Hand-over note, visit to the axle-line integrator

They equip trailer-axle shops and want an overhead gantry handling robot with its own gripper, to load axles into machine tools from above. They would take about 20 a year, each built to order and put up in a customer's running hall.

**The axles:** up to 300 kg and 1.9 m long, 127 to 200 mm round or 150 mm square. They may be touched only at two seats 900 mm apart. An axle must not drop if power or air fails.

**The work**
- Full-speed working area 5.0 x 1.4 m.
- Pick-up down to 0.65 m above the floor; the carried axle must clear machine guards 2.4 m high.
- A quarter turn either way.
- One transfer over the full 5 m, gripping and releasing included, in 25 s, two shifts a day.
- Axles set down within 2 mm.

**The hall**
- Floor bay 9.5 x 5.6 m, 7.8 m clear height.
- Each long side open for conveyors and trucks, 6 m wide and 1.9 m high.
- The slab may be 4 mm out between supports and takes 7 t in all.
- Coolant mist and chips in the air.
- 400 V with 12 kW for the drives; air at 6 bar.
- Fenced cell to ISO 10218. The control cabinet stands outside and isn't ours.
- The gripper must come off at a standard ISO 9409-1-125-6-M10 robot flange.

**Money:** they will pay 150,000 euros a robot without the cabinet. At 20 a year nobody will fund patterns or special tools.

**Our side:** we are a steel fabrication and machining shop. Our mill covers 2.1 m in one setting; anything longer is moved along and clocked in again. The site crew is small, so the robot has to go up in pieces that one crane can place and be adjusted there with ordinary spanners.

# The design

**What has to move, and how fast**

The 25 s transfer sets the drives. I take 1 m/s along and across, 0.5 m/s for the lift and 30°/s for the turn. Lifting 2.1 m takes about 4.5 s, 5 m of travel about 6 s, lowering 4.5 s, and closing and opening the fingers 1.8 s each. That makes 19 s, with cross and turn running during the travel.

My mass estimates are 1,410 kg for the bridge, 465 for the carriage, 355 for the ram, 200 for the gripper and 300 for the axle. The lift therefore holds 855 kg, or 8.4 kN, and the travel drive moves 2,730 kg.

**A bridge, and a ram that stands up into the roof**

A single fixed beam would be cheaper, but it serves a line and the area is 1.4 m wide. So a bridge runs on two runways. A telescopic lift would save height, at the cost of a second set of guides. The hall gives 7.8 m, so I use one rigid ram, 3.57 m long, whose top reaches 6.95 m.

The runways are 300 x 350 x 7 tube on four columns. A runway's worst share is about 16.8 kN. Over the 7.42 m between columns that sags 4.1 mm; a middle column would cure it but block the open side. Knee braces meet the beam 2.3 m either side of its middle and bring the sag to about 1 mm. They start 2.18 m above the floor, and 6.82 m stays free between the column feet.

The bridge is a closed box, 400 x 350 in 12 mm plate. With 1,320 kg in the middle it sags 0.24 mm. The ram hangs 560 mm behind the bridge's centre, so the bridge also twists. An open section would be poor at that; the box turns 0.14 mrad, about 0.5 mm at the lowered gripper.

**Rails a 2.1 m mill can seat**

Profile rails would need long, accurate seats and cost more. I use flat C45 bars, induction hardened and ground, with track rollers. On the runways and on one rail each of bridge and ram, one row of M10 screws holds rail and rack together. The milled seats come in lengths of 2,010 mm on the runways, 1,506 on the bridge and 1,757 on the ram. Eccentric roller studs take up what remains. This choice is made for the price.

Side rollers grip both runway rails, so the bridge ties the runways together. On site, jack screws level each runway and push screws set the gauge, with 4.5 mm of float each way. The brace holes follow by 5 mm.

**Four drives inside 12 kW**

The three rack drives share module 4 and pinions of 20 teeth, 40 mm pitch radius.

- **Travel:** 3 kW. 9.55 N m x 12 x 0.92 / 0.04 m gives 2.6 kN, or 0.95 m/s². Two synchronised motors would need a second drive and could fight each other. One gearbox in the middle turns both pinions through 60 x 5 tubes, which at rated torque wind up by 0.06 mm at the rack. Keyless clamp couplings let the fitter square the bridge. Peak torque is 208 N m against the gearbox's 300.
- **Cross:** 2 kW, 1.7 kN for 1,320 kg, or 1.3 m/s².
- **Lift:** 5.5 kW. 17.5 N m x 25 x 0.92 / 0.04 m gives 10 kN against 8.4. A counterweight would ease the motor but load the carriage and bridge, so there is none. Peak torque is 800 N m against the gearbox's 900.
- **Swivel:** 1.5 kW through a 121:1 cycloidal reducer gives 690 N m. Axle and gripper have about 115 kg m², so it starts briskly. Its peak of 1,380 N m would exceed the reducer's 1,000, so the drive's current limit must be set lower.

A spring-applied brake of 1,000 N m has its own pinion on the ram's rack. It holds 25 kN, three times the load, even if the lift gearbox fails.

**Holding an axle by two seats**

Two finger pairs hang 900 mm apart. In each, an 80 mm air cylinder pulls one finger shut, and two racks and an idler bring the other in equally, so the axle is centred. Each finger moves 90 mm. The V's lower flank reaches under the axle at 45°. A 200 mm axle passes the open lips with 15 mm a side, and a 127 mm one is held with 3 mm of stroke left.

On 45° flanks, 300 kg pulls each rod with 2 x 736 N = 1.5 kN. The cylinder gives 2.7 kN, and without air a spring rod lock holds 2.5 kN.

**Making twenty a year**

Castings would need patterns, so columns, runways, bridge, carriage, ram and gripper frame are welded, mostly from laser- or plasma-cut S235 plate and standard tube. Seats and bores are milled after welding, when the distortion is in. The ram is built from plates too: its windows are cut flat, and its front can be 10 mm where the other walls are 6. One end plate serves both sides of the bridge; its spare bearing bore gets a cover.

Shafts, housings and bosses are turned, pinions hobbed and case hardened, fingers milled from S355, trays and the sensor and valve brackets bent from sheet. Motors, gearboxes, the drives' racks, rollers, dampers, cylinders and sensors are bought.

**Lines, erection and service**

Cables and air climb one column and pass through three energy chains, with bend radii of 150, 110 and 100 mm. The travel chain has links 64 mm deep so that its upper run carries itself. The lines to the gripper hang in a loop that lets it swivel.

Columns go up first, then the runways are levelled and braced. The bridge rolls onto the rails from their end, and its drive line is fitted up there. Until that is done the bridge rolls freely, so the stop plates at the far end are bolted on before it comes, and those behind it before work on the drive line starts. During that work four wedges on the rails must hold its upper rollers, or a pinion could catch a hand; they aren't in the model yet and have to be delivered with the bridge. Then come carriage, safety brake, ram, lift drive and gripper. Without the brake nothing would hold the ram while the crane fetches the lift drive. So the brake goes on first, the ram's rack slides onto its pinion from behind, and the crane lets go once all four roller blocks are bolted on. Without power the brake holds 25 kN, seven times the ram's 3.5 kN. To bring the lift drive's pinion into the rack, the fitter frees its motor's brake with 24 V and turns it. The large runway rollers are set and greased from the end plates' inner faces, behind plugs.

**Check against the note**

- Payload, axle sizes, 900 mm seats: met by calculation. Where the carriage meets its cross buffers, a 1.9 m axle passes the columns by 70 mm; with a buffer squeezed by its full 60 mm, 10 mm are left.
- Area at full speed: met, 5.57 x 1.60 m between the limit switches. Beyond them the robot creeps at 0.25 m/s, to 6.28 x 2.10 m.
- Heights: met. At full speed the centre of a 200 mm axle comes down to 0.61 m and that of a square one to 0.64 m; the lift can creep 100 mm lower. A 200 mm axle is carried with its underside at 2.70 m.
- Quarter turn: met, 90° each way.
- 25 s: met by calculation, 19 s.
- Two shifts a day: not shown. The life of rollers, racks and gearboxes has to be worked out from this cycle.
- 2 mm: to be tested. The frame has no cross tie and gives an estimated 1.3 mm at the cross drive's peak, so that axis must be ramped.
- Bay: met. 8.16 x 5.06 m; a quarter-turned axle at the rear stop makes it 8.59 m. Height 6.95 m: met.
- Open sides: met, 6.82 x 2.18 m.
- Slab error: met. The jack screws can rise by 10 mm, and the brace holes follow by 5 mm.
- Mass: to be weighed. It is specified at 5.5 t, but my estimates add up to 6.2 t, and 6.5 t with an axle. The specified figure must be corrected, and the slab's 7 t is too close to call on estimates: the pieces' weights must be summed before release.
- Power: met, 12 kW of rated motor power at 400 V; losses fit in because the lift runs alone in the cycle. Air: met, sized at 6 bar.
- No drop: met at rest, 1.5 kN a rod against the lock's 2.5; to be proved with air and power cut. When both lift brakes stop a lowering axle, 25 + 22 - 8.4 kN on about 5 t, rotor included, raises the pull to 2.6 kN. Only air trapped by the check valves covers that, so a stronger rod lock is needed.
- Mist and chips: to be tested. Rollers and motors are sealed, but the rails have no bellows.
- Tool flange: met, six M10 on a 125 mm circle, with 80 mm centring and a 10 mm pin.
- One crane: to be checked for the bridge, up to 1.41 t, and for the 0.85 m left above the ram.
- ISO 10218: to be assessed with the cell. A two-channel stop button is fitted.
- Price: not costed. Flat rails, one travel motor, the shared end plate and welded frames serve it.

Besides the rod lock, two weak spots remain. The lift damper takes 1,700 J. A loaded hit at full speed with the drive at rated force brings an estimated 630 J of motion, 420 J of weight and 500 J of drive, 1,550 J in all, but at peak force 2,050 J, so the safety controller must cut the torque first. And if the bridge hits its end buffers with the loaded ram down, I estimate 30 kN on a face roller rated 37.5 kN static. The limit switches trip 357 mm before the buffers and braking at peak torque takes about 280 mm, so that should stay rare.

design.py (build123d, millimetres) builds the pieces and their assembly, and ends with product, the parts list, where each made piece names the folder of its shop programs. Its other words: bodies: what moves as one, the first standing still; joins: how the copies of a body hold; joints: a tree, each at 0 in the pose drawn; stops: copies that meet at the end of a range; couples: gears, screws, belts and cables; cables: drawn only; order: each copy with the way it comes from, and how far; show: about six seconds of the product at work; stands: false if it is held, hung or bolted down; mounted: what a wall, door or bench holds; carries: the load of its use; yearly: how many are made in a year; spec: the ratings, loads, sizes and flows of such a product; drives: what moves each axis; tools: tool points with their payload; tolerances: datums, sizes and fits that matter, by piece. Part 1 of 5:

FILE: design.py
"""Overhead gantry handling robot: bridge on two runways, carriage, ram, swivel and four-finger axle gripper."""
import math
from typing import NamedTuple

from build123d import *


# ---- Racks and pinions
MODULE, PRESSURE_ANGLE, PINION_TEETH, BACKLASH = 4, 20, 20, 0.2
PITCH, PITCH_R, ROOT_FILLET = math.pi * MODULE, MODULE * PINION_TEETH / 2, 0.38
RACK, RACK_GAP = 40, 0.2  # square section; gap between two lengths
RACK_LINE = RACK - MODULE  # pitch line, from the back
RUNWAY_RACK_TEETH, BRIDGE_RACK_TEETH, RAM_RACK_TEETH, TEETH_A_SCREW = 160, 236, 70, 10
PINION_L, PINION_HUB, PINION_BORE = 65, 64, 40
PINION_WAY, SPOT_FACE = 92, 1  # the bore that lets a pinion through and locates its drive; depth of a milled seat
DRIVE_SPIGOT, DRIVE_SPIGOT_L = PINION_WAY - 0.04, 6  # g6
SPLINES, SPLINE_ROOT, SPLINE_TIP, SPLINE_W, HOIST_SHAFT = 8, 42, 48, 8, 55  # ISO 14, on the lift and its brake: 56 MPa at 1000 N m
WASHER_D, WASHER_T = 51, 8
KEY_W, KEY_H, KEY_L, KEY_SEAT, KEY_TOP, KEY_Z = 12, 8, 50, 5, 23.3, -37  # DIN 6885 A
SHAFT_END = -WASHER_T - 1  # stops short of the washer, so that the screw clamps the pinion
FELT_W, FELT_BORE, FELT_STUD_L, FELT_SHORT, FELT_LONG = 24, 17, 15, 42, 79  # greasing pinions and the reach of their axles
END_FELT_U, CROSS_FELT_X, LIFT_FELT_Z = 110, -150, 3780

# ---- Flat rails and their rollers
RAIL_W, RAIL_T, RAM_RAIL_T, SCREW_LINE, BRIDGE_SCREW_LINE = 80, 30, 20, 15, 30
SHOULDER_W, SEAT_STOCK = 8, 5  # a seat is milled down by its stock after welding, which leaves the shoulder that lines the rail up
SEAT_GAP = 2  # seats come in lengths that the mill's table takes; the weldment is moved on and clocked in for each
BIG_ROLLER_D, BIG_ROLLER_W, BIG_STUD, BIG_STUD_L = 72, 29, 24, 49.5  # KR 72 and KRE 72
FACE_ROLLER_D, FACE_ROLLER_W, FACE_STUD, FACE_STUD_L = 52, 24, 20, 40.5  # NUKRE 52
SIDE_ROLLER_D, SIDE_ROLLER_W, SIDE_STUD, SIDE_STUD_L = 40, 20, 18, 36.5  # KRE 40
BIG_THREAD_L, FACE_THREAD_L, SIDE_THREAD_L = 25, 21, 19
BIG_ECCENTRIC, FACE_ECCENTRIC, SIDE_ECCENTRIC = (28, 22), (24, 18), (22, 16)  # eccentric collars: they set a roller by 1 mm each way
COUNTER_GAP = 0.1  # the bridge's counter rollers catch it before the travel pinions' backlash closes
SOCKET_WAY = 54  # room for a socket on an M24 nut
PIN_D, PIN_SEAT, PIN_BESIDE, RACK_PIN_L, RAIL_PIN_L = 10, 15, 32, 80, 40  # spring pins take the racks' and rails' shear
STUD_PITCH, STUD_COLLAR, BOSS_D, LUG_T = 1.5, 1, 60, 25

# ---- Bridge
BRIDGE_L, BRIDGE_W, BRIDGE_H, BRIDGE_T = 3700, 400, 350, 12  # plate thickness
BRIDGE_Z = 3700  # height above the floor
BRIDGE_TOP, BRIDGE_MID = BRIDGE_Z + BRIDGE_H, BRIDGE_Z + BRIDGE_H / 2
RIB_PITCH, RIBS, RIB_T = 530, 6, 8
FLANGE_T = 20
PAD_W, PAD_T = 230, 25
RAIL_SEAT_W, RAIL_SEAT_H, RAIL_SEAT_TEETH = 42, 60, 120
BRIDGE_RAIL_L, RAIL_SPREAD = 2966, 326  # RAIL_SPREAD: over both running edges
CROSS_RAIL_Y = BRIDGE_W / 2 + RAIL_SEAT_H
CROSS_STOP_X, CROSS_STOP_L, CROSS_BUFFER_AT = 1560, 215, 160  # 76 mm of rail are left for a buffer stroke of 60
FLAG_L, FLAG_W = 30, 160  # a flag passes the carriage's horns, and covers its switch to the end of the damper's stroke
BUFFER_D, BUFFER_L, BUFFER_PLATE, BUFFER_PLATE_T, BUFFER_GRID, BUFFER_SEAT_T = 80, 88, 100, 8, 80, 20
RANGER_X, RANGER_Z = -1300, 3950

# ---- End carriages: u along the runway from the plate's middle, v up from its lower edge
END_X, END_Y, END_Z, END_T = BRIDGE_L / 2 + FLANGE_T, 145, 3690, 40
EAR_U, EAR_LOW, EAR_HIGH = 795, 215, 330
END_OUTLINE = [(570, 0), (635, 55), (635, 160), (EAR_U, EAR_LOW), (EAR_U, EAR_HIGH), (600, 380)]
END_SCREW_U, END_SCREW_V, END_SCREW_MID = 225, 135, 185
SHAFT_U, CARRY_U, COUNTER_U, SIDE_U = 505, 690, 390, 600  # the rollers' places
END_BOSS_L, END_BOSS_D, END_BOSS_FOOT, END_BOSS_FOOT_L = 80, 66, 80, 30
GUIDE_LUG_L, GUIDE_BAR_L, GUIDE_BAR_W, GUIDE_BAR_PITCH = 38, 154, 50, 26
END_BUFFER_X = 75
GUARD_U, GUARD_V, GUARD_L = 595, 80, 300

# ---- Runways and columns
RAIL_X, RAIL_TOP = 1992, 3900
STRIP_W, STRIP_T = 25, 50  # leaves room behind the rail for a side roller, and to draw a carrying roller out
STRIP_BEVEL = 25  # degrees, at each end, for the butt weld
BEAM_W, BEAM_H, BEAM_WALL, BEAM_R, BEAM_Z = 300, 350, 7, 16, 3585
BEAM_L = 4024  # two to a runway, butt welded
RUNWAY_X, RUNWAY_END = RAIL_X + RAIL_T + STRIP_T + BEAM_W / 2, 1680
RUNWAY_Y = RUNWAY_END - BEAM_L
STOP_T, STOP_REACH, STOP_GRID = 20, 320, (220, 250)
COLUMN, COLUMN_WALL, COLUMN_Y = 300, 6, BEAM_L - 314  # one under each runway end
PLATE_T = 30
COLUMN_WINDOW, SEAT_WINDOW, BEAM_WINDOW, CUT_R = (260, 260), (220, 460), (170, 280), 25  # cut out where a tube covers the plate
FOOT, ANCHOR_GRID, ANCHOR_HOLE = 600, 240, 33  # for eight M24 foundation anchors
CAP_W, CAP_L, CAP_Z = 470, 700, 3475
SEAT_W, SEAT_L = 410, 770
JACK_GRID, JACK_THREAD, JACK_PITCH, JACK_L, JACK_HEAD, JACK_AF = (356, 570), 36, 2, 125, 35, 55
JACK_BORE, JACK_CLAMP = 25, 16  # the clamp screw floats 4.5 mm each way, and is tightened to 180 N m only
SEAT_LUG, SEAT_LUG_PITCH, PUSH_SCREW_L = (95, 40, 20), 400, 30
GUSSET_W, GUSSET_H, GUSSET_T, GUSSET_X = 140, 300, 12, 95
BRACE_D, BRACE_W, BRACE_WALL, BRACE_R, BRACE_Z = 180, 120, 4, 10, 2340
BRACE_PAD, BRACE_PAD_T, BRACE_FLANGE_T, BRACE_GRID = (220, 320), 15, 12, (88, 125)
BRACE_HOLE = 22  # under thick washers: each flange follows the levelled runway by 5 mm each way
BRACE_RISE = BEAM_Z - BRACE_PAD_T - BRACE_FLANGE_T - BRACE_Z
BRACE_L = BRACE_RISE / math.sin(math.radians(45))

# ---- Travel drive line
SHAFT_Y, SHAFT_Z = END_Y - SHAFT_U, RAIL_TOP - RACK_LINE - PITCH_R
TRAVEL_PINION_X = RAIL_X - 2
OUTPUT_SHOULDER, OUTPUT_END, OUTPUT_KEY, FLEX_COUPLING_L = 105, 165, 135, 150
HUB_FLOAT = 6  # the flex coupling slides so far on its key, to let the shaft in between the pilots
TUBE_D, TUBE_WALL, TUBE_L = 60, 5, 1414
SHAFT_FLANGE_D, SHAFT_FLANGE_T, SHAFT_PCD, SHAFT_PILOT, SHAFT_PILOT_L = 104, 14, 84, 30, 2.5
HUB_L, HUB_FLANGE_T, STUB_D, STUB_GAP, CLAMP_L = 80, 16, 35, 6, 66
BEARING_BORE, BEARING_D, BEARING_W = 45, 85, 19  # 6209
SPACER_L, CIRCLIP_T, CIRCLIP_GROOVE = 15, 3, 88.5  # DIN 472
BEARING_OUT = -PINION_L - SPACER_L  # the bearings' faces, from the pinion's end
BEARING_IN = BEARING_OUT - 2 * BEARING_W
STUB_IN = OUTPUT_SHOULDER + FLEX_COUPLING_L + 2 * SHAFT_FLANGE_T + TUBE_L + HUB_L + STUB_GAP - TRAVEL_PINION_X
HOUSING_D, HOUSING_FLANGE, HOUSING_FLANGE_T, HOUSING_PCD, COVER_T = 105, 146, 12, 126, 8
HOUSING_FACE, HOUSING_SPIGOT = END_X + SPOT_FACE - TRAVEL_PINION_X, HOUSING_D - 0.1  # e7

# ---- Carriage
CARRIAGE_Y, CARRIAGE_Z, CARRIAGE_H, BOX_W = 345, 3368, 1147, 430
CARRIAGE_BACK = CARRIAGE_Y + PLATE_T
WING_W, WING_H = 810, 540
SIDE_D, SIDE_T, HORN_W = 160, 20, 55
CROSS_ROLLER_X, BRACKET_X, BRACKET_W, BRACKET_L, FACE_ROLLER_PITCH = 355, 252, 120, 135, 76
BRACKET_POST_L, BRACKET_POST_W, BRACKET_POST_H = 60, 32, 45
BRACKET_V, BRACKET_SCREW_VS = RAIL_SPREAD / 2 + 2 + LUG_T, (179, 207)  # from the bridge's middle
CATCH_X, CATCH_GAP, CATCH_W, CATCH_H, CATCH_V = 161, 3, 50, 100, 180
HOOK_T, HOOK_H, HOOK_ARM, HOOK_NOSE, HOOK_LAP, CATCH_SCREWS = 30, 100, 45, 35, 25, 56
STRIKER, STRIKER_T, STRIKER_SCREWS = 100, 15, 70
CROSS_BOSS_L, CROSS_SPIGOT = CARRIAGE_Y - CROSS_RAIL_Y - RAIL_T - STUD_COLLAR, 40
CROSS_RACK_TOP = BRIDGE_MID + RAIL_SPREAD / 2 - RAIL_W + BRIDGE_SCREW_LINE + SCREW_LINE
CROSS_DRIVE_X, CROSS_DRIVE_Z = 315, CROSS_RACK_TOP - RACK_LINE - PITCH_R
LIFT_DRIVE_Z, BRAKE_Z = 4340, 3540
BRAKE_D, BRAKE_L, BRAKE_PCD = 316, 130, 286
BLOCK_ZS, BLOCK_H, BLOCK_W, BLOCK_GRID, BLOCK_OFFSET = (3485, 4400), 56, 106, (110, 80), 20
DAMPER_D, DAMPER_H, DAMPER_STROKE, DAMPER_ROD, DAMPER_BUTTON = 64, 225, 50, 20, 48  # M64 x 2
DAMPER_FLANGE, DAMPER_GRID = (80, 80, 20), (60, 60)
DAMPER_SEAT, DAMPER_SEAT_Y, DAMPER_SEAT_Z = (80, 80, 50), 392, 4400
DAMPER_BORE, DAMPER_SINK = DAMPER_D + 1, 45  # the lower damper hangs so far into its seat
SEAT_WELD_GAP, SEAT_PROUD, DAMPER_WAY, DAMPER_WAY_R = 1, 8, 110, 6  # the notch for seat and damper in the carriage's plate
TOP_STOP, TOP_STOP_Y, TOP_DAMPER_X, TOP_DAMPER_Y = (160, 55, 35), 540, 165, 585
LIFT_UP = 10  # from home until the damper's button meets the top stop
LIFT_SWITCH_ZS, LIFT_SWITCH_Y, LIFT_TRIPS = (3700, 4150), 125, (5, 100)  # the switches trip so far before the dampers

# ---- Ram
RAM, RAM_Y, RAM_Z, RAM_L, RAM_WALL, RAM_FRONT_T = 200, 560, 3350, 3570, 6, 10
RAM_FRONT, RAM_TOP = RAM_Y - RAM / 2, RAM_Z + RAM_L
RAM_RAIL_X, RAM_STRIP_W, RAM_STRIP_T = 56, 32, 20  # RAM_RAIL_X: the rails' inner edges
RAM_RAIL_Y = RAM_FRONT - RAM_STRIP_T - RAM_RAIL_T / 2
RAM_RACK_X = RAM_RAIL_X + 2 * SCREW_LINE
LIFT_PINION_X = RAM_RACK_X - RACK_LINE - PITCH_R
RAM_RACKS = 4
RAM_RACK_MID = RAM_TOP - RAM_RACKS * RAM_RACK_TEETH * PITCH / 2
RAM_RIB_Z, RAM_RIB_PITCH, RAM_RIBS, RAM_RIB_W = 3590, 317, 11, 30
WINDOW_L, WINDOW_W, WINDOW_AT = 260, 120, 92
WINDOW_ZS = [3895 + 370 * k for k in range(7)] + [6690]
RAM_FOOT, RAM_FOOT_T, RAM_HEAD_T = 240, 25, 15
AIR_UNIT_X, AIR_UNIT_Z = 55, 6715
SWIVEL_PILOT, SWIVEL_FLANGE, SWIVEL_FLANGE_T, SWIVEL_PCD, SWIVEL_H = 170, 220, 18, 196, 110
SWIVEL_DROP, SWIVEL_OUT_D, MASTER_HOLE = 28, 150, (132, 85)  # a 6 mm pin through the ram's foot and the gripper's deck gives the swivel's zero
TOOL_FLANGE, TOOL_PCD, TOOL_RECESS, TOOL_RECESS_L, TOOL_DOWEL, TOOL_DOWEL_L = 160, 125, 80, 8, 10, 24  # ISO 9409-1-125-6-M10

# ---- Gripper: "out" is measured across the frame from its middle
FRAME_TOP = RAM_Z - RAM_FOOT_T - SWIVEL_DROP + SPOT_FACE
FRAME_L, FRAME_W, FRAME_H, FRAME_END_H, FRAME_SIDE_T = 1180, 350, 78, 45, 10
FRAME_Z = FRAME_TOP - FRAME_H
FRAME_DECK_L, FRAME_DECK_T, FRAME_FLOOR_L, FRAME_FLOOR_T, RAIL_PAD_T = 860, 15, 710, 6, 20
WELL, WELL_WALL, WELL_R = 160, 6, 12
WELL_L = FRAME_H - FRAME_DECK_T - FRAME_FLOOR_T
PAIR_X, JAW_STROKE = 450, 90
GUIDE_L, GUIDE_W, GUIDE_H, GUIDE_PITCH, GUIDE_SCREWS = 500, 45, 38, 105, 5  # profile rail 45
GUIDE_SEAT_W, GUIDE_SEAT, TONGUE_W = 50, 2, 90
GUIDE_Z = FRAME_Z + GUIDE_SEAT
RUNNER_L, RUNNER_W, RUNNER_H, RUNNER_GRID, RUNNER_OUT = 139, 86, 60, 60, 164
CYLINDER, CYLINDER_L, CYLINDER_BACK, ROD_D, ROD_OUT, CYLINDER_Z = 95.5, 187, 90, 20, 9, 3095  # bore 80, with rod lock
CYLINDER_FLANGE, CYLINDER_GRID = (144, 66, 12), (124, 36)
PORT_D, PORT_PITCH, PORT_ZS = 9.73, 0.907, (22, 133, 160)  # G1/8: open, shut, free the lock
HANGER_T, HANGER_W, HANGER_LEG, HANGER_SCREWS = 20, 52, 114, 34
JAW_IN, JAW_FACE, JAW_OUT = CYLINDER_L - CYLINDER_BACK + ROD_OUT + JAW_STROKE, 234, 238
FACE_T, FACE_H, FACE_WINDOW, FACE_SCREWS = 12, 102, (88, 62), 68
SADDLE_W, SADDLE_H, SADDLE_IN, SADDLE_FLOOR, SADDLE_SLOT = 146, 72, 116, 16, 96
SADDLE_Z = GUIDE_Z - RUNNER_H - SADDLE_FLOOR
JAW_MODULE, IDLER_TEETH, JAW_RACK, JAW_RACK_GAPS, JAW_RACK_SCREWS = 2, 18, 20, range(-2, 18), (130, 170, 210)  # they keep a pair's jaws centred
IDLER_R, IDLER_BORE, IDLER_JOURNAL, IDLER_SEAT = JAW_MODULE * IDLER_TEETH / 2, 20, 18, 16
IDLER_V = JAW_RACK - JAW_MODULE + IDLER_R  # above the saddles' underside
JAW_BLOCK_W, JAW_BLOCK_H, BASE_W, BASE_T = 110, 82, 130, 20
JAW_SCREW_OUT, JAW_SCREWS, FINGER_SCREWS = 214, 80, 28
FINGER_TOP = SADDLE_Z - JAW_BLOCK_H - BASE_T
FINGER_L, FINGER_W, FINGER_T, FINGER_HEAD, FINGER_HEAD_IN, FINGER_BLEND = 308, 55, 36, 24, 172, 28
TIP_AT, TIP_SCREWS, TIP_ROOT, TIP_LIP, TIP_TOP = 271, 26, 50, 87, 48
TIP_FLAT, TIP_LEAN, TIP_TOOTH, TIP_TOOTH_PITCH, TIP_TEETH = 20, 10, 2, 4, 6
FEELER_AT, FEELER_SCREWS, TIE_AT = 220, 130, 70
BUSH_D, BUSH_L = 36, 16
POST, POST_L, POST_X, POST_OUT = 35, 108, 103, 143
SWITCH, SWITCH_L, SWITCH_SCREWS = 40, 80, 20
VALVE_W, VALVE_BRACKET_T, VALVE_FOOT, VALVE_LEG = 230, 6, 60, 125

# ---- Energy chains and trays
CHAIN_W, NARROW_CHAIN_W, CHAIN_H, CHAIN_LINK, CHAIN_TAB, CHAIN_EARS = 140, 110, 40, 67, 50, 42
TRAY_W, TRAY_T, CLEAT_T = 200, 2, 12
LOOM_Y, LOOM_STRAP, LOOM_STRAP_XS = -100, (125, 19, 3, 40), (-1500, -900, -300)  # the strap's foot, leg, thickness, width
LOOP_CLAMP_X, LOOP_CLAMP_Y, EARTH_POINT = 352, 150, (COLUMN / 2, -95, 980)
RUNWAY_TRAY_L, RUNWAY_TRAY_H, RUNWAY_TRAY_Y, DUCT_Z = 1700, 90, -2350, 1490
TRAVEL_CHAIN_H, TRAVEL_CHAIN_R, TRAVEL_CHAIN_RUNS = 64, 150, (2875, 400)  # deep links: the upper run carries itself over 3.3 m
BRIDGE_TRAY_L, BRIDGE_TRAY_W, BRIDGE_TRAY_H, BRIDGE_TRAY_LOW, BRIDGE_TRAY_X, BRIDGE_TRAY_Y = 1650, 170, 230, 60, -160, 85
CROSS_CHAIN_R, CROSS_CHAIN_RUNS = 110, (790, 600)  # 7.9 diameters of the thickest cable
LIFT_CHAIN_R, LIFT_CHAIN_RUNS, LIFT_CHAIN_TOP, LIFT_CHAIN_LEAN = 100, (2060, 200), (-283, 600, 6360), 6
TOW_W, TOW_T, TRAVEL_TOW_W, TRAVEL_TOW_T, TOW_X = 50, 8, 80, 12, -1820
TRAVEL_TOW_TOP = BEAM_Z + BEAM_H + CLEAT_T + TRAY_T + 2 * TRAVEL_CHAIN_R + TRAVEL_CHAIN_H + 1 + TRAVEL_TOW_T
CROSS_TOW_TOP = BRIDGE_TOP + TRAY_T + 2 * CROSS_CHAIN_R + CHAIN_H + 1 + TOW_T
CROSS_TOW_Y = CARRIAGE_Y + (PLATE_T + TOW_T) / 2
CROSS_TOW_LEGS = (CROSS_TOW_Y - BRIDGE_TRAY_Y + NARROW_CHAIN_W / 2 + 2, CROSS_TOW_TOP - BRIDGE_MID - WING_H / 2)
TRAVEL_TOW_LEGS = (RUNWAY_X + TOW_X + TRAY_W / 2, TRAVEL_TOW_TOP - BRIDGE_TOP)
ANCHOR_ARM_L, ANCHOR_ARM_RISE, ANCHOR_ARM_LEG, ANCHOR_ARM_X, ANCHOR_ARM_Z = 674, 390, 190, -395, 4505
BOX_Z, BRIDGE_IO_X, CARRIAGE_IO_X = 1300, 330, -300
CROSS_TRIP = 250  # before the buffer; the carriage brakes from full speed in 215
CROSS_SWITCH_X = CROSS_STOP_X - BUFFER_L - CROSS_TRIP + SWITCH / 2
BRIDGE_PUMP_X, BRIDGE_PUMP_Y, CARRIAGE_PUMP_Y, CARRIAGE_PUMP_Z = 700, 90, 80, 3660


class Servo(NamedTuple):
    frame: float
    length: float
    pilot: float
    pcd: float
    screw: int
    shaft: float
    shaft_l: float


class Gearing(NamedTuple):
    wheel: float  # pitch radii of the bevel stage
    pinion: float
    top: float  # motor face, above the output axis
    face: float  # mounting face, from the motor's axis
    motor: Servo
    shaft: float = BEARING_BORE


MOTOR_FLANGE_T = 16
TRAVEL_MOTOR = Servo(130, 410, 110, 145, 8, 24, 55)
CROSS_MOTOR = Servo(130, 260, 110, 145, 8, 22, 55)
LIFT_MOTOR = Servo(180, 340, 114.3, 200, 12, 35, 79)
SWIVEL_MOTOR = Servo(130, 230, 110, 145, 8, 22, 55)
TRAVEL_GEAR = Gearing(68, 22, 215, -SHAFT_Y - BRIDGE_W / 2 - PAD_T, TRAVEL_MOTOR)
CROSS_GEAR = Gearing(54, 18, 150, 85, CROSS_MOTOR)
LIFT_GEAR = Gearing(92, 26, 255, 105, LIFT_MOTOR, HOIST_SHAFT)
CROSS_SEAT_Y, LIFT_SEAT_Y = CARRIAGE_BACK - SPOT_FACE, CARRIAGE_Y + SPOT_FACE
CROSS_REACH, LIFT_REACH = CROSS_SEAT_Y - CROSS_RAIL_Y - RAIL_T - 1, RAM_RAIL_Y - RAM_RAIL_T / 2 - 1 - LIFT_SEAT_Y  # from a drive's flange to its pinion's end
TRAVEL_RATIO, CROSS_RATIO, LIFT_RATIO, SWIVEL_RATIO = 12, 12, 25, 121
TRAVEL_GEAR_GRID, TRAVEL_GEAR_RISE, CROSS_GEAR_GRID, LIFT_GEAR_GRID = (116, 190), 22, (152, 140), (290, 150)
CROSS_GEAR_FLANGE, LIFT_GEAR_FLANGE, GEAR_FLANGE_T = (172, 170), (330, 260), 20

X, Y, Z = Vector(1, 0, 0), Vector(0, 1, 0), Vector(0, 0, 1)
BOTH = (1, -1)
UP, DOWN = (Align.CENTER, Align.CENTER, Align.MIN), (Align.CENTER, Align.CENTER, Align.MAX)
FROM_X, FROM_Y = (Align.MIN, Align.CENTER), (Align.CENTER, Align.MIN)
# Thread: coarse pitch, clearance hole, counterbore, ISO 4762 head and key
METRIC = {5: (0.8, 5.5, 10, 8.5, 4), 6: (1, 6.6, 11, 10, 5), 8: (1.25, 9, 15, 13, 6), 10: (1.5, 11, 18, 16, 8),
          12: (1.75, 13.5, 20, 18, 10), 16: (2, 17.5, 26, 24, 14), 20: (2.5, 22, 33, 30, 17)}


# ======================================================================== Holes and sketches

class Holes(NamedTuple):
    at: list  # the mouths
    d: float
    depth: float
    way: Vector = -Z
    pitch: float = 0  # tapped
    blind: bool = False
    sink: tuple = ()  # counterbore: diameter, depth
    reamed: bool = False
    countersink: float = 0

    @property
    def core(self):
        return round(self.d - self.pitch, 1)

    @property
    def drilled(self):
        return self.depth + 3 * self.pitch


def clear(m, at, depth, way=-Z, sink=0):
    return Holes(at, METRIC[m][1], depth, way, sink=(METRIC[m][2], sink) if sink else ())


def countersunk(m, at, depth):  # for ISO 10642 heads
    return Holes(at, METRIC[m][1], depth, countersink=2.24 * m)


def tapped(m, at, depth, way=-Z, blind=False, pitch=None):
    return Holes(at, m, depth, way, pitch or METRIC[m][0], blind)


def spaced(pitch, count, middle=0):
    return [middle + pitch * (k - (count - 1) / 2) for k in range(count)]


def row(pitch, count, y, z, middle=0):
    return [(x, y, z) for x in spaced(pitch, count, middle)]


def grid(dx, dy, z, x=0, y=0):
    return [(u, v, z) for u in spaced(dx, 2, x) for v in spaced(dy, 2, y)]


def polar(r, degrees):
    return r * math.cos(math.radians(degrees)), r * math.sin(math.radians(degrees))


def ring(pcd, count, z, start=0, x=0, y=0):
    return [(x + u, y + v, z) for u, v in (polar(pcd / 2, start + 360 * k / count) for k in range(count))]


def aim(origin, z, x=None):
    """A place whose own z points along z."""
    return Plane(origin, x_dir=x or (Y if abs(z.X) > 0.9 else X), z_dir=z).location


def lay(origin, x, y, t=0):
    """The place of a plate whose outline lies along x and y; with its thickness t, centred on the origin."""
    return aim(Vector(origin) - x.cross(y) * t / 2, x.cross(y), x)


def drill(*sets):
    """Cuts sets of holes in the part that is being built."""
    for h in sets:
        with Locations(*[aim(p, h.way) for p in h.at]):
            Cylinder(h.d / 2, h.depth, align=UP, mode=Mode.SUBTRACT)
            if h.sink:
                Cylinder(h.sink[0] / 2, h.sink[1], align=UP, mode=Mode.SUBTRACT)
            if h.countersink:
                Cone(h.countersink / 2, 0, h.countersink / 2, align=UP, mode=Mode.SUBTRACT)
            if h.blind:
                Cylinder(h.core / 2, h.drilled, align=UP, mode=Mode.SUBTRACT)
                with Locations((0, 0, h.drilled)):
                    Cone(h.core / 2, 0, 0.3 * h.core, align=UP, mode=Mode.SUBTRACT)


def outline(points, plane=Plane.XY):
    with BuildSketch(plane) as sketch:
        with BuildLine():
            Polyline(*points, close=True)
        make_face()
    return sketch.sketch


def section(points):
    """Half the section of a round piece, as (diameter, z)."""
    return outline([(d / 2, z) for d, z in points], Plane.XZ)


def mirrored(half):
    return half + [(-u, v) for u, v in reversed(half)]


def hollow(w, h, wall, r, plane=Plane.XY):
    with BuildSketch(plane) as sketch:
        RectangleRounded(w, h, r)
        RectangleRounded(w - 2 * wall, h - 2 * wall, r - wall, mode=Mode.SUBTRACT)
    return sketch.sketch


def bend_radius(t):
    return 1.25 * t


def bent_angle(foot, leg, t):
    """Section of a plate bent once: the heel at the origin, the foot along -x, the leg up z."""
    with BuildSketch(Plane.XZ) as sketch:
        add(outline([(-foot, 0), (0, 0), (0, leg), (-t, leg), (-t, t), (-foot, t)]))
        fillet(sketch.vertices().sort_by_distance((-t, t))[0], bend_radius(t))
        fillet(sketch.vertices().sort_by_distance((0, 0))[0], bend_radius(t) + t)
    return sketch.sketch


def bent_channel(w, h, low, t, r):
    """Section of a plate bent twice, open toward +z; the wall at -y is the low one."""
    with BuildSketch(Plane.YZ) as sketch:
        RectangleRounded(w, 2 * h, r + t, align=FROM_Y)
        with Locations((0, t)):
            RectangleRounded(w - 2 * t, 2 * h, r, align=FROM_Y, mode=Mode.SUBTRACT)
        with Locations((w / 2, h), (-w / 2, low)):
            Rectangle(w, 2 * h, align=FROM_Y, mode=Mode.SUBTRACT)
    return sketch.sketch


def flat_bar(length, width, t, *holes, align=(Align.CENTER, Align.CENTER)):
    with BuildPart() as bar:
        with BuildSketch():
            Rectangle(length, width, align=align)
        extrude(amount=t)
        drill(*holes)
    return bar.part


def windowed_plate(w, h, t, r, window, *holes, y=0):
    with BuildPart() as plate:
        with BuildSketch():
            with Locations((0, y)):
                RectangleRounded(w, h, r)
                RectangleRounded(*window, CUT_R, mode=Mode.SUBTRACT)
        extrude(amount=t)
        drill(*holes)
    return plate.part


def angle_bar(length, w, h, wall, *holes):
    with BuildPart() as bar:
        extrude(outline([(0, 0), (w, 0), (w, wall), (wall, wall), (wall, h), (0, h)], Plane.YZ), length / 2, both=True)
        drill(*holes)
    return bar.part


def round_part(profile, *holes):
    with BuildPart() as part:
        revolve(section(profile), Axis.Z)
        drill(*holes)
    return part.part


def key_seat(z):
    with BuildSketch(Plane.YZ.offset(PINION_BORE / 2 - KEY_SEAT)) as sketch:
        with Locations((0, z)):
            SlotOverall(KEY_L, KEY_W, rotation=90)
    return sketch.sketch


# ======================================================================== Columns and runways

COLUMN_FOOT_HOLES = [Holes([(x, y, PLATE_T) for x in spaced(ANCHOR_GRID, 3) for y in spaced(ANCHOR_GRID, 3) if x or y], ANCHOR_HOLE, PLATE_T)]


def make_column_foot():
    return windowed_plate(FOOT, FOOT, PLATE_T, 12, COLUMN_WINDOW, *COLUMN_FOOT_HOLES)


COLUMN_HOLES = [Holes([(COLUMN / 2, 0, 100)], 8, COLUMN_WALL, -X), tapped(6, [EARTH_POINT], COLUMN_WALL, -X)]  # vent and earth point


def make_column():
    with BuildPart() as column:
        extrude(hollow(COLUMN, COLUMN, COLUMN_WALL, BEAM_R), CAP_Z - PLATE_T)
        drill(*COLUMN_HOLES)
    return column.part


COLUMN_CAP_HOLES = [tapped(JACK_THREAD, grid(*JACK_GRID, PLATE_T), PLATE_T, pitch=JACK_PITCH)]


def make_column_cap():
    return windowed_plate(CAP_W, CAP_L, PLATE_T, 12, COLUMN_WINDOW, *COLUMN_CAP_HOLES)


def make_column_gusset():
    with BuildPart() as gusset:
        extrude(outline([(0, 0), (GUSSET_W, 0), (GUSSET_W, 20), (20, GUSSET_H), (0, GUSSET_H)]), GUSSET_T, Z)
    return gusset.part


JACK_SCREW_PROFILE = [(JACK_BORE, 0), (JACK_AF - 1, 0), (JACK_AF + 9, 3), (JACK_AF + 9, JACK_HEAD), (JACK_THREAD - 3, JACK_HEAD),
                      (JACK_THREAD - 3, JACK_HEAD + 6), (JACK_THREAD, JACK_HEAD + 6), (JACK_THREAD, JACK_L - 1.5),
                      (JACK_THREAD - 3, JACK_L), (JACK_BORE, JACK_L)]


def make_jack_screw():  # it levels the runway; a nut locks it in the cap, and the clamp screw passes through it into the seat
    with BuildPart() as screw:
        revolve(section(JACK_SCREW_PROFILE), Axis.Z)
        with BuildSketch():
            RegularPolygon(JACK_AF / 2, 6, major_radius=False)
        extrude(amount=JACK_L, mode=Mode.INTERSECT)
    return screw.part


def brace_pattern(z):
    return [(s * BRACE_GRID[0], y, z) for s in BOTH for y in spaced(BRACE_GRID[1], 3)]


BRACE_PAD_HOLES = [tapped(12, brace_pattern(BRACE_PAD_T), BRACE_PAD_T)]
BRACE_FLANGE_BOLTS = Holes(brace_pattern(BRACE_FLANGE_T), BRACE_HOLE, BRACE_FLANGE_T)
BRACE_HOLES = [Holes([(0, BRACE_D / 2, 0)], 8, BRACE_WALL, -Y)]  # vent


def make_brace_pad():
    return flat_bar(*BRACE_PAD, BRACE_PAD_T, *BRACE_PAD_HOLES)


def make_brace_flange():
    return flat_bar(*BRACE_PAD, BRACE_FLANGE_T, BRACE_FLANGE_BOLTS)


def make_brace():
    with BuildPart() as brace:
        extrude(hollow(BRACE_D, BRACE_W, BRACE_WALL, BRACE_R, Plane.YZ), BRACE_L, both=True)
        mitres = mirrored([(BRACE_L / 2 + BRACE_D, -BRACE_D), (BRACE_L / 2 - BRACE_D, BRACE_D)])
        extrude(outline(mitres), BRACE_W, both=True, mode=Mode.INTERSECT)
        drill(*BRACE_HOLES)
    return brace.part


RUNWAY_SEAT_HOLES = [tapped(JACK_CLAMP, grid(*JACK_GRID, PLATE_T), PLATE_T)]


def make_runway_seat():
    return windowed_plate(SEAT_W, SEAT_L, PLATE_T, 12, SEAT_WINDOW, *RUNWAY_SEAT_HOLES)


SEAT_LUG_HOLES = [tapped(12, [(BEAM_Z - CAP_Z - 1.5 * PLATE_T, 0, SEAT_LUG[2])], SEAT_LUG[2])]


def make_seat_lug():  # stands on the column's cap; its screw pushes on the edge of the runway's seat, to set the gauge
    return flat_bar(*SEAT_LUG, *SEAT_LUG_HOLES, align=FROM_X)


RUNWAY_BEAM_HOLES = [Holes([(0, 0, -BEAM_H / 2)], 8, BEAM_WALL, Z)]  # vent


def make_runway_beam():
    with BuildPart() as beam:
        extrude(hollow(BEAM_W, BEAM_H, BEAM_WALL, BEAM_R, Plane.YZ), BEAM_L / 2, both=True)
        drill(*RUNWAY_BEAM_HOLES)
    return beam.part


BEAM_END_HOLES = [tapped(16, grid(*STOP_GRID, STOP_T, y=BEAM_H / 2), STOP_T)]
STOP_PLATE_HOLES = [clear(16, grid(*STOP_GRID, STOP_T, y=BEAM_H / 2), STOP_T)]


def make_beam_end():
    return windowed_plate(BEAM_W + 12, BEAM_H + 10, STOP_T, 5, BEAM_WINDOW, *BEAM_END_HOLES, y=BEAM_H / 2 + 5)


def make_stop_plate():  # the front ones are bolted on before the bridge comes, the rear ones behind it
    edge, top = BEAM_W / 2 + 10, BEAM_H + 10
    with BuildPart() as plate:
        extrude(outline([(edge, 10), (edge, top), (-edge, top), (-edge, 430), (-180, 450), (20 - STOP_REACH, 450), (-STOP_REACH, 430),
                         (-STOP_REACH, 140), (-230, 40), (-edge, 10)]), STOP_T, Z)
        drill(*STOP_PLATE_HOLES)
    return plate.part


def rack_screws(teeth, z, line=SCREW_LINE):
    """One row of screws holds rack and rail to their seat."""
    return row(TEETH_A_SCREW * PITCH, round(teeth / TEETH_A_SCREW), line, z)


def rack_pins(teeth, racks, z, depth=None):
    """A pin beside the first and the last screw of each rack. Only the rail is drilled beforehand: it is the
    template for rack and seat, which are drilled once the joints have been set with a gauge rack."""
    screws, each = rack_screws(teeth * racks, z), teeth // TEETH_A_SCREW
    at = [(x + shift, y, z) for ends, shift in ((screws[::each], -PIN_BESIDE), (screws[each - 1::each], PIN_BESIDE)) for x, y, z in ends]
    return Holes(at, PIN_D, depth or z, blind=bool(depth))


RUNWAY_STRIP_HOLES = [tapped(10, rack_screws(RUNWAY_RACK_TEETH, STRIP_T), 25, blind=True), rack_pins(RUNWAY_RACK_TEETH, 1, STRIP_T, PIN_SEAT + 3)]
RUNWAY_RAIL_HOLES = [clear(10, rack_screws(RUNWAY_RACK_TEETH, RAIL_T), RAIL_T), rack_pins(RUNWAY_RACK_TEETH, 1, RAIL_T)]
RUNWAY_RACK_HOLES = [clear(10, rack_screws(RUNWAY_RACK_TEETH, RACK), RACK, sink=11), rack_pins(RUNWAY_RACK_TEETH, 1, RACK)]


def make_runway_strip():  # butt welded to the next one before milling, so that it holds the rails level at their joints
    root = (RUNWAY_RACK_TEETH * PITCH - RACK_GAP) / 2
    mouth = root - STRIP_W * math.tan(math.radians(STRIP_BEVEL))
    with BuildPart() as strip:
        extrude(outline(mirrored([(mouth, SCREW_LINE - STRIP_W / 2), (root, SCREW_LINE + STRIP_W / 2)])), STRIP_T, Z)
        drill(*RUNWAY_STRIP_HOLES)
    return strip.part


def make_runway_rail():
    return flat_bar(RUNWAY_RACK_TEETH * PITCH - RACK_GAP, RAIL_W, RAIL_T, *RUNWAY_RAIL_HOLES, align=FROM_Y)


def rack_gap(module):
    """Open toward +y, with the pitch line on y = 0."""
    slope, root, quarter = math.tan(math.radians(PRESSURE_ANGLE)), 1.25 * module, math.pi * module / 4
    with BuildSketch() as gap:
        add(outline(mirrored([(quarter - root * slope, -root), (quarter + root * slope, root)])))
        fillet(gap.vertices().group_by(Axis.Y)[0], ROOT_FILLET * module)
    return gap.sketch


def rack(teeth, holes):
    """Teeth toward +y; both ends lie in the middle of a gap."""
    with BuildPart() as bar:
        with BuildSketch():
            Rectangle(teeth * PITCH - RACK_GAP, RACK, align=FROM_Y)
            with Locations(*row(PITCH, teeth + 1, RACK_LINE, 0)):
                add(rack_gap(MODULE), mode=Mode.SUBTRACT)
        extrude(amount=RACK)
        drill(*holes)
    return bar.part


def make_runway_rack():
    return rack(RUNWAY_RACK_TEETH, RUNWAY_RACK_HOLES)


# ======================================================================== Bridge

def chain_screws(width, x, z):
    return [(x, s * (width / 2 + 12), z) for s in BOTH]


def cleats(length):
    return spaced((length - CHAIN_TAB) / 2, 3, length / 2)


def tray_bolts(length, chain):
    return clear(6, [p for x in cleats(length) for p in chain_screws(chain, x, TRAY_T)], TRAY_T)


def switch_screws(x, y, z, along=X):
    return [tuple(Vector(x, y, z) + along * d) for d in spaced(SWITCH_SCREWS, 2)]


IO_SCREWS, RANGER_SCREWS, PUMP_SCREWS = 140, 50, 110
EARTH_X, EARTH_Y = -85, 185
BRIDGE_TRAY_BOLTS = tray_bolts(BRIDGE_TRAY_L, NARROW_CHAIN_W)
BRIDGE_DECK_HOLES = [tapped(6, row(IO_SCREWS, 2, 0, BRIDGE_T, BRIDGE_IO_X) + row(PUMP_SCREWS, 2, BRIDGE_PUMP_Y, BRIDGE_T, BRIDGE_PUMP_X), BRIDGE_T),
                     tapped(6, [(BRIDGE_TRAY_X - x, BRIDGE_TRAY_Y + y, BRIDGE_T) for x, y, _ in BRIDGE_TRAY_BOLTS.at], BRIDGE_T)]
BRIDGE_FLOOR_HOLES = [tapped(6, [(EARTH_X, EARTH_Y, 0)], BRIDGE_T, Z)]
BRIDGE_BACK_HOLES = [tapped(6, [p for s in BOTH for p in switch_screws(s * CROSS_SWITCH_X, 0, 0)], BRIDGE_T, Z)]
BRIDGE_FRONT_HOLES = [tapped(6, [(RANGER_X + 40, v, BRIDGE_T) for v in spaced(RANGER_SCREWS, 2, RANGER_Z - BRIDGE_MID)], BRIDGE_T)]


def make_bridge_floor():
    drains = Holes([(-345, -164, BRIDGE_T), (-680, -40, BRIDGE_T)], 12, BRIDGE_T)
    return flat_bar(BRIDGE_L, BRIDGE_W, BRIDGE_T, drains, *BRIDGE_FLOOR_HOLES)


def make_bridge_deck():
    return flat_bar(BRIDGE_L, BRIDGE_W, BRIDGE_T, *BRIDGE_DECK_HOLES)


def make_bridge_front():
    vents = Holes([(x, -88, BRIDGE_T) for x in (-1210, 170)] + row(60, 2, 125, BRIDGE_T, 1350) + [(-1360, -145, BRIDGE_T)], 12, BRIDGE_T)
    return flat_bar(BRIDGE_L, BRIDGE_H - 2 * BRIDGE_T, BRIDGE_T, vents, *BRIDGE_FRONT_HOLES)


def make_bridge_back():
    return flat_bar(BRIDGE_L, BRIDGE_H - 2 * BRIDGE_T, BRIDGE_T, *BRIDGE_BACK_HOLES)


def make_bridge_rib():
    with BuildPart() as rib:
        with BuildSketch() as plan:
            Rectangle(BRIDGE_W - 2 * BRIDGE_T, BRIDGE_H - 2 * BRIDGE_T)
            chamfer(plan.vertices(), 20)
            Circle(110, mode=Mode.SUBTRACT)
        extrude(amount=RIB_T)
    return rib.part


def end_screws(z):
    return [(u, END_SCREW_MID + s * END_SCREW_V, z) for u in spaced(END_SCREW_U, 3) for s in BOTH]


def end_dowels(z):
    return Holes(row(2 * END_SCREW_U, 2, END_SCREW_MID, z), 12, z, reamed=True)


BRIDGE_FLANGE_HOLES = [tapped(16, end_screws(FLANGE_T), FLANGE_T), end_dowels(FLANGE_T)]


def make_bridge_flange():
    front, back, top = -END_Y - BRIDGE_W / 2 - 12, 275, BRIDGE_H + 22
    with BuildPart() as flange:
        extrude(outline([(front, 0), (back, 0), (back, top - 20), (back - 20, top), (front, top)]), FLANGE_T, Z)
        with BuildSketch():  # inside the girder
            with Locations((-90, END_SCREW_MID)):
                RectangleRounded(210, 210, CUT_R)
        extrude(amount=FLANGE_T, mode=Mode.SUBTRACT)
        drill(*BRIDGE_FLANGE_HOLES)
    return flange.part


GEARBOX_PAD_HOLES = [tapped(12, grid(*TRAVEL_GEAR_GRID, PAD_T, y=SHAFT_Z + TRAVEL_GEAR_RISE - BRIDGE_MID), PAD_T)]


def make_gearbox_pad():
    return flat_bar(PAD_W, BRIDGE_H, PAD_T, *GEARBOX_PAD_HOLES)


RAIL_SEAT_HOLES = [tapped(10, rack_screws(RAIL_SEAT_TEETH, RAIL_SEAT_H, BRIDGE_SCREW_LINE), 25, blind=True)]
BRIDGE_RAIL_HOLES = [countersunk(10, rack_screws(BRIDGE_RACK_TEETH, RAIL_T, BRIDGE_SCREW_LINE), RAIL_T)]
BRIDGE_RACK_HOLES = [clear(10, rack_screws(BRIDGE_RACK_TEETH, RACK), RACK, sink=11)]


def shouldered_seat(teeth, width, height, holes):
    """The rail's inner edge lies against the shoulder, on y = 0."""
    top = height + SEAT_STOCK
    with BuildPart() as seat:
        extrude(outline([(-SHOULDER_W, 0), (width, 0), (width, height), (0, height), (0, top), (-SHOULDER_W, top)], Plane.YZ), (teeth * PITCH - SEAT_GAP) / 2, both=True)
        drill(*holes)
    return seat.part


def make_rail_seat():
    return shouldered_seat(RAIL_SEAT_TEETH, RAIL_SEAT_W, RAIL_SEAT_H, RAIL_SEAT_HOLES)


def make_bridge_rail():
    return flat_bar(BRIDGE_RAIL_L, RAIL_W, RAIL_T, *BRIDGE_RAIL_HOLES, align=FROM_Y)


def make_bridge_rack():
    return rack(BRIDGE_RACK_TEETH, BRIDGE_RACK_HOLES)


CROSS_STOP_HOLES = [tapped(8, grid(BUFFER_GRID, BUFFER_GRID, BUFFER_SEAT_T, CROSS_BUFFER_AT), BUFFER_SEAT_T)]
BUFFER_SEAT_HOLES = [tapped(8, grid(BUFFER_GRID, BUFFER_GRID, BUFFER_SEAT_T, END_BUFFER_X), BUFFER_SEAT_T)]


def make_cross_stop():
    with BuildPart() as stop:
        extrude(outline([(0, -150), (CROSS_STOP_L, -55), (CROSS_STOP_L, 55), (0, 150)]), BUFFER_SEAT_T, Z)
        drill(*CROSS_STOP_HOLES)
    return stop.part


def make_stop_gusset():  # from the cross stop to the bridge's flange
    length = BRIDGE_L / 2 - CROSS_STOP_X - BUFFER_SEAT_T
    with BuildPart() as gusset:
        extrude(outline([(0, 0), (length, 0), (length, 60), (0, CROSS_STOP_L - 10)]), GUSSET_T, Z)
    return gusset.part


def make_buffer_seat():
    return flat_bar(130, EAR_HIGH - EAR_LOW, BUFFER_SEAT_T, *BUFFER_SEAT_HOLES, align=FROM_X)


SHAFT_V, EAR_V, END_SWITCH_U = SHAFT_Z - END_Z, (EAR_LOW + EAR_HIGH) / 2, EAR_U - 25
END_ROLLERS = [(s * u, z - END_Z) for u, z in ((CARRY_U, RAIL_TOP + BIG_ROLLER_D / 2), (COUNTER_U, RAIL_TOP - RAIL_W - COUNTER_GAP - BIG_ROLLER_D / 2)) for s in BOTH]
GUARD_SCREWS, GUARD_SCREW_V = (40, 120), 32
HOUSING_BORES, HOUSING_SEAT = row(2 * SHAFT_U, 2, SHAFT_V, 0), HOUSING_FLANGE + 4
END_PLATE_TOOLING = clear(8, grid(500, 140, END_T, y=END_SCREW_MID), END_T)  # they hold it on the mill
END_PLATE_HOLES = [clear(16, end_screws(END_T), END_T), end_dowels(END_T),
                   tapped(8, [p for u, v, _ in HOUSING_BORES for p in ring(HOUSING_PCD, 4, SPOT_FACE, 45, u, v)], 16, Z, True),
                   tapped(10, [(END_FELT_U, SHAFT_V, END_T)], FELT_STUD_L + 3, blind=True),
                   tapped(6, [p for s in BOTH for p in switch_screws(s * END_SWITCH_U, EAR_V, 0)], 14, Z, True),
                   tapped(6, [(s * (GUARD_U - d), GUARD_V - GUARD_SCREW_V, END_T) for s in BOTH for d in GUARD_SCREWS], 14, blind=True)]


def make_end_plate():  # the same plate serves both sides, so it has a housing bore at each end
    with BuildPart() as plate:
        with BuildSketch():
            add(outline(mirrored(END_OUTLINE)))
            with Locations(*HOUSING_BORES):
                Circle(HOUSING_D / 2, mode=Mode.SUBTRACT)
            with Locations(*END_ROLLERS):
                Circle(SOCKET_WAY / 2, mode=Mode.SUBTRACT)
        extrude(amount=END_T, dir=Z)
        with Locations(*HOUSING_BORES):
            Cylinder(HOUSING_SEAT / 2, SPOT_FACE, align=UP, mode=Mode.SUBTRACT)
        drill(*END_PLATE_HOLES, END_PLATE_TOOLING)
    return plate.part

def eccentric_seat(length):
    """The inside of a boss for a setting roller, from its face: the bore for the eccentric, then the way to the nut."""
    bore = BIG_ECCENTRIC[0]
    return [(bore + 1, length), (bore, length - 0.5), (bore, length - LUG_T), (SOCKET_WAY, length - LUG_T), (SOCKET_WAY, 0.5), (SOCKET_WAY + 1, 0)]


END_BOSS_PROFILE = [(END_BOSS_FOOT - 2, 0), (END_BOSS_FOOT, 1), (END_BOSS_FOOT, END_BOSS_FOOT_L), (END_BOSS_D, END_BOSS_FOOT_L + (END_BOSS_FOOT - END_BOSS_D) / 2),
                    (END_BOSS_D, END_BOSS_L - 1), (END_BOSS_D - 2, END_BOSS_L), *eccentric_seat(END_BOSS_L)]
GUIDE_V = RAIL_TOP - RAIL_W - 2 - END_Z  # the guide bar's top passes under the rail
GUIDE_BAR_SCREWS = [(GUIDE_LUG_L / 2 + 2, y, 0) for y in spaced(GUIDE_BAR_PITCH, 2)]
GUIDE_LUG_HOLES = [tapped(12, GUIDE_BAR_SCREWS, LUG_T, Z)]
GUIDE_BAR_HOLES = [clear(12, GUIDE_BAR_SCREWS, LUG_T, Z),
                   Holes(row(RAIL_T + SIDE_ROLLER_D, 2, 0, LUG_T, RAIL_X + RAIL_T / 2 - END_X - END_T), SIDE_ECCENTRIC[0], LUG_T, reamed=True)]


def make_end_boss():  # its roller is set, greased and undone from inside the bridge's end
    return round_part(END_BOSS_PROFILE)


def make_guide_lug():
    return flat_bar(GUIDE_LUG_L, GUIDE_BAR_W, LUG_T, *GUIDE_LUG_HOLES, align=FROM_X)


def make_guide_bar():  # its two rollers grip the rail, so the bridge ties the runways; the columns yield to an error in gauge with 0.6 kN a mm
    with BuildPart() as bar:
        with Locations((GUIDE_BAR_L / 2 + 1, 0)):
            Box(GUIDE_BAR_L - 2, GUIDE_BAR_W, LUG_T, align=UP)
        drill(*GUIDE_BAR_HOLES)
    return bar.part


GUARD_SECTION = (50, 75, 5)
PINION_GUARD_HOLES = [clear(6, [(s * d, GUARD_SCREW_V, GUARD_SECTION[2]) for s in BOTH for d in GUARD_SCREWS], GUARD_SECTION[2])]


def make_pinion_guard():  # catches the grease under the travel pinion
    return angle_bar(GUARD_L, *GUARD_SECTION, *PINION_GUARD_HOLES)


RANGER_BRACKET = (60, 105, 5, 90)  # foot, leg, thickness, width
RANGER_REACH = 70
RANGER_BRACKET_HOLES = [clear(6, [(-40, y, RANGER_BRACKET[2]) for y in spaced(RANGER_SCREWS, 2)], RANGER_BRACKET[2]),
                        tapped(5, [(0, y, RANGER_REACH) for y in spaced(RANGER_SCREWS, 2)], RANGER_BRACKET[2], -X)]


def bracket(foot, leg, t, width, *holes):
    with BuildPart() as part:
        extrude(bent_angle(foot, leg, t), width / 2, both=True)
        drill(*holes)
    return part.part


def make_ranger_bracket():
    return bracket(*RANGER_BRACKET, *RANGER_BRACKET_HOLES)


# ======================================================================== Pinions and travel shafts

PINION_TIP, WASHER_SEAT = 2 * (PITCH_R + MODULE), WASHER_D + 1


def pinion_profile(bore):
    return [(bore + 2, -PINION_L), (PINION_HUB - 2, -PINION_L), (PINION_HUB, 1 - PINION_L), (PINION_HUB, -RACK), (PINION_TIP, -RACK), (PINION_TIP, -1),
            (PINION_TIP - 2, 0), (WASHER_SEAT, 0), (WASHER_SEAT, -WASHER_T), (bore, -WASHER_T), (bore, 1 - PINION_L)]


def tooth_gaps(module=MODULE, teeth=PINION_TEETH):
    """Involute flanks with rounded roots; a tooth points along x."""
    alpha, pitch_r = math.radians(PRESSURE_ANGLE), module * teeth / 2
    base, root, tip = pitch_r * math.cos(alpha), pitch_r - 1.25 * module, pitch_r + module + 0.5

    def half_gap(r):
        roll = math.acos(min(base / r, 1))
        return math.degrees((math.pi * module / 2 + BACKLASH) / (2 * pitch_r) - math.tan(alpha) + alpha + math.tan(roll) - roll)

    at_root = 0.86 * half_gap(base)
    radii = [base + (tip - base) * (k / 6) ** 2 for k in range(7)]
    with BuildSketch() as gap:
        with BuildLine():
            for s in BOTH:
                Line(polar(root, s * at_root), polar(base, s * half_gap(base)))
                Spline(*[polar(r, s * half_gap(r)) for r in radii])
            for r, half in ((root, at_root), (tip, half_gap(tip))):
                ThreePointArc(polar(r, half), (r, 0), polar(r, -half))
        make_face()
        fillet(gap.vertices().sort_by(Axis.X)[:2], ROOT_FILLET * module)
    with BuildSketch() as gaps:
        with PolarLocations(0, teeth, 180 / teeth):
            add(gap.sketch)
    return gaps.sketch


def make_pinion():
    with BuildPart() as pinion:
        revolve(section(pinion_profile(PINION_BORE)), Axis.Z)
        with BuildSketch():
            add(tooth_gaps())
            Rectangle(KEY_TOP, KEY_W, align=FROM_X)
        extrude(amount=PINION_L, dir=-Z, mode=Mode.SUBTRACT)
    return pinion.part


def make_hoist_pinion():
    with BuildPart() as pinion:
        revolve(section(pinion_profile(SPLINE_ROOT)), Axis.Z)
        with BuildSketch():
            add(tooth_gaps())
            with PolarLocations(0, SPLINES):
                Rectangle(SPLINE_TIP / 2, SPLINE_W, align=FROM_X)
        extrude(amount=PINION_L, dir=-Z, mode=Mode.SUBTRACT)
    return pinion.part


END_WASHER_PROFILE = [(9, -WASHER_T), (WASHER_D - 1, -WASHER_T), (WASHER_D, 0.5 - WASHER_T), (WASHER_D, -0.5), (WASHER_D - 1, 0), (17.9, 0), (9, -4.45)]  # ISO 10642 M8
PINION_SPACER_PROFILE = [(PINION_BORE + 0.1, 0), (53, 0), (54, 0.5), (54, SPACER_L - 0.5), (53, SPACER_L), (PINION_BORE + 1.1, SPACER_L), (PINION_BORE + 0.1, SPACER_L - 0.5)]
SEAT_D, JOURNAL_D = PINION_BORE - 0.02, BEARING_BORE + 0.01  # g6 and k6
PINION_SEAT = [(SEAT_D, SHAFT_END - 1), (SEAT_D - 2, SHAFT_END), (0, SHAFT_END)]
STUB_SHAFT_PROFILE = [(0, STUB_IN), (STUB_D - 2, STUB_IN), (STUB_D, STUB_IN + 1), (STUB_D, BEARING_IN - 10), (53, BEARING_IN - 10), (53, BEARING_IN),
                      (JOURNAL_D, BEARING_IN), (JOURNAL_D, BEARING_OUT - 2), (JOURNAL_D - 2, BEARING_OUT - 1), (SEAT_D, BEARING_OUT - 1), *PINION_SEAT]
STUB_SHAFT_HOLES = [tapped(8, [(0, 0, SHAFT_END)], 20, blind=True)]


def make_end_washer():
    return round_part(END_WASHER_PROFILE)


def make_pinion_spacer():
    return round_part(PINION_SPACER_PROFILE)


def pinion_shaft(profile):
    with BuildPart() as shaft:
        revolve(section(profile), Axis.Z)
        extrude(key_seat(KEY_Z), KEY_H, X, mode=Mode.SUBTRACT)
        drill(*STUB_SHAFT_HOLES)
    return shaft.part


def hoist_shaft(inside):
    """inside: the profile as far as the shoulder that the pinion is drawn against."""
    root = SPLINE_ROOT - 0.02
    with BuildPart() as shaft:
        with BuildSketch(Plane.XY.offset(-PINION_L)):
            with PolarLocations(0, SPLINES):
                Rectangle(SPLINE_TIP, SPLINE_W - 0.04, align=FROM_X)
            Circle(SPLINE_TIP / 2 - 0.2, mode=Mode.INTERSECT)
        extrude(amount=PINION_L + SHAFT_END - 1)
        revolve(section(inside + [(HOIST_SHAFT, -PINION_L), (root, -PINION_L), (root, SHAFT_END - 1), (root - 2, SHAFT_END), (0, SHAFT_END)]), Axis.Z)
        drill(*STUB_SHAFT_HOLES)
    return shaft.part


def make_stub_shaft():
    return pinion_shaft(STUB_SHAFT_PROFILE)


HOUSING_L, HOUSING_NOSE = END_T + 10, -HOUSING_FLANGE_T - 12
HOUSING_FLOOR, HOUSING_GROOVE = BEARING_IN - HOUSING_FACE, BEARING_OUT - HOUSING_FACE
HOUSING_OUTSIDE = [(STUB_D + 1, HOUSING_NOSE), (60, HOUSING_NOSE), (62, HOUSING_NOSE + 1), (62, -HOUSING_FLANGE_T), (HOUSING_FLANGE - 2, -HOUSING_FLANGE_T),
                   (HOUSING_FLANGE, 1 - HOUSING_FLANGE_T), (HOUSING_FLANGE, 0), (HOUSING_SPIGOT, 0), (HOUSING_SPIGOT, HOUSING_L - 1), (HOUSING_SPIGOT - 2, HOUSING_L)]
HOUSING_INSIDE = [(BEARING_D + 2, HOUSING_L), (BEARING_D, HOUSING_L - 1), (BEARING_D, HOUSING_FLOOR), (77, HOUSING_FLOOR), (77, HOUSING_FLOOR - 3),
                  (55, HOUSING_FLOOR - 3), (55, HOUSING_FLOOR - 11), (STUB_D + 1, HOUSING_FLOOR - 11)]
BEARING_HOUSING_HOLES = [clear(8, ring(HOUSING_PCD, 4, -HOUSING_FLANGE_T, 45), HOUSING_FLANGE_T, Z)]


def make_bearing_housing():
    with BuildPart() as housing:
        revolve(section(HOUSING_OUTSIDE + HOUSING_INSIDE), Axis.Z)
        with Locations((0, 0, HOUSING_GROOVE)):
            Cylinder(CIRCLIP_GROOVE / 2, CIRCLIP_T + 0.15, align=UP, mode=Mode.SUBTRACT)
        drill(*BEARING_HOUSING_HOLES)
    return housing.part


BORE_COVER_BOLTS = clear(8, ring(HOUSING_PCD, 4, COVER_T, 45), COVER_T)


def make_bore_cover():
    with BuildPart() as cover:
        Cylinder(HOUSING_FLANGE / 2, COVER_T, align=UP)
        drill(BORE_COVER_BOLTS)
    return cover.part


TUBE_PLUG, PILOT_D = TUBE_D - 2 * TUBE_WALL - 0.3, SHAFT_PILOT - 0.05
SHAFT_FLANGE_PROFILE = [(SHAFT_PILOT + 1, 0), (SHAFT_FLANGE_D - 2, 0), (SHAFT_FLANGE_D, 1), (SHAFT_FLANGE_D, SHAFT_FLANGE_T - 1), (SHAFT_FLANGE_D - 2, SHAFT_FLANGE_T),
                        (TUBE_PLUG, SHAFT_FLANGE_T), (TUBE_PLUG, 29), (TUBE_PLUG - 2, 30), (SHAFT_PILOT, 30), (SHAFT_PILOT, 0.5)]
SHAFT_FLANGE_HOLES = [clear(8, ring(SHAFT_PCD, 6, SHAFT_FLANGE_T), SHAFT_FLANGE_T)]
FLANGE_HUB_PROFILE = [(0, -SHAFT_PILOT_L), (PILOT_D - 1, -SHAFT_PILOT_L), (PILOT_D, 0.5 - SHAFT_PILOT_L), (PILOT_D, 0), (SHAFT_FLANGE_D - 2, 0), (SHAFT_FLANGE_D, 1),
                      (SHAFT_FLANGE_D, HUB_FLANGE_T - 1), (SHAFT_FLANGE_D - 2, HUB_FLANGE_T), (60, HUB_FLANGE_T), (50, 30), (STUB_D, 30), (STUB_D, HUB_L - 1),
                      (STUB_D - 2, HUB_L), (0, HUB_L)]
FLANGE_HUB_HOLES = [tapped(8, ring(SHAFT_PCD, 6, 0), HUB_FLANGE_T, Z)]


def make_shaft_flange():
    return round_part(SHAFT_FLANGE_PROFILE, *SHAFT_FLANGE_HOLES)
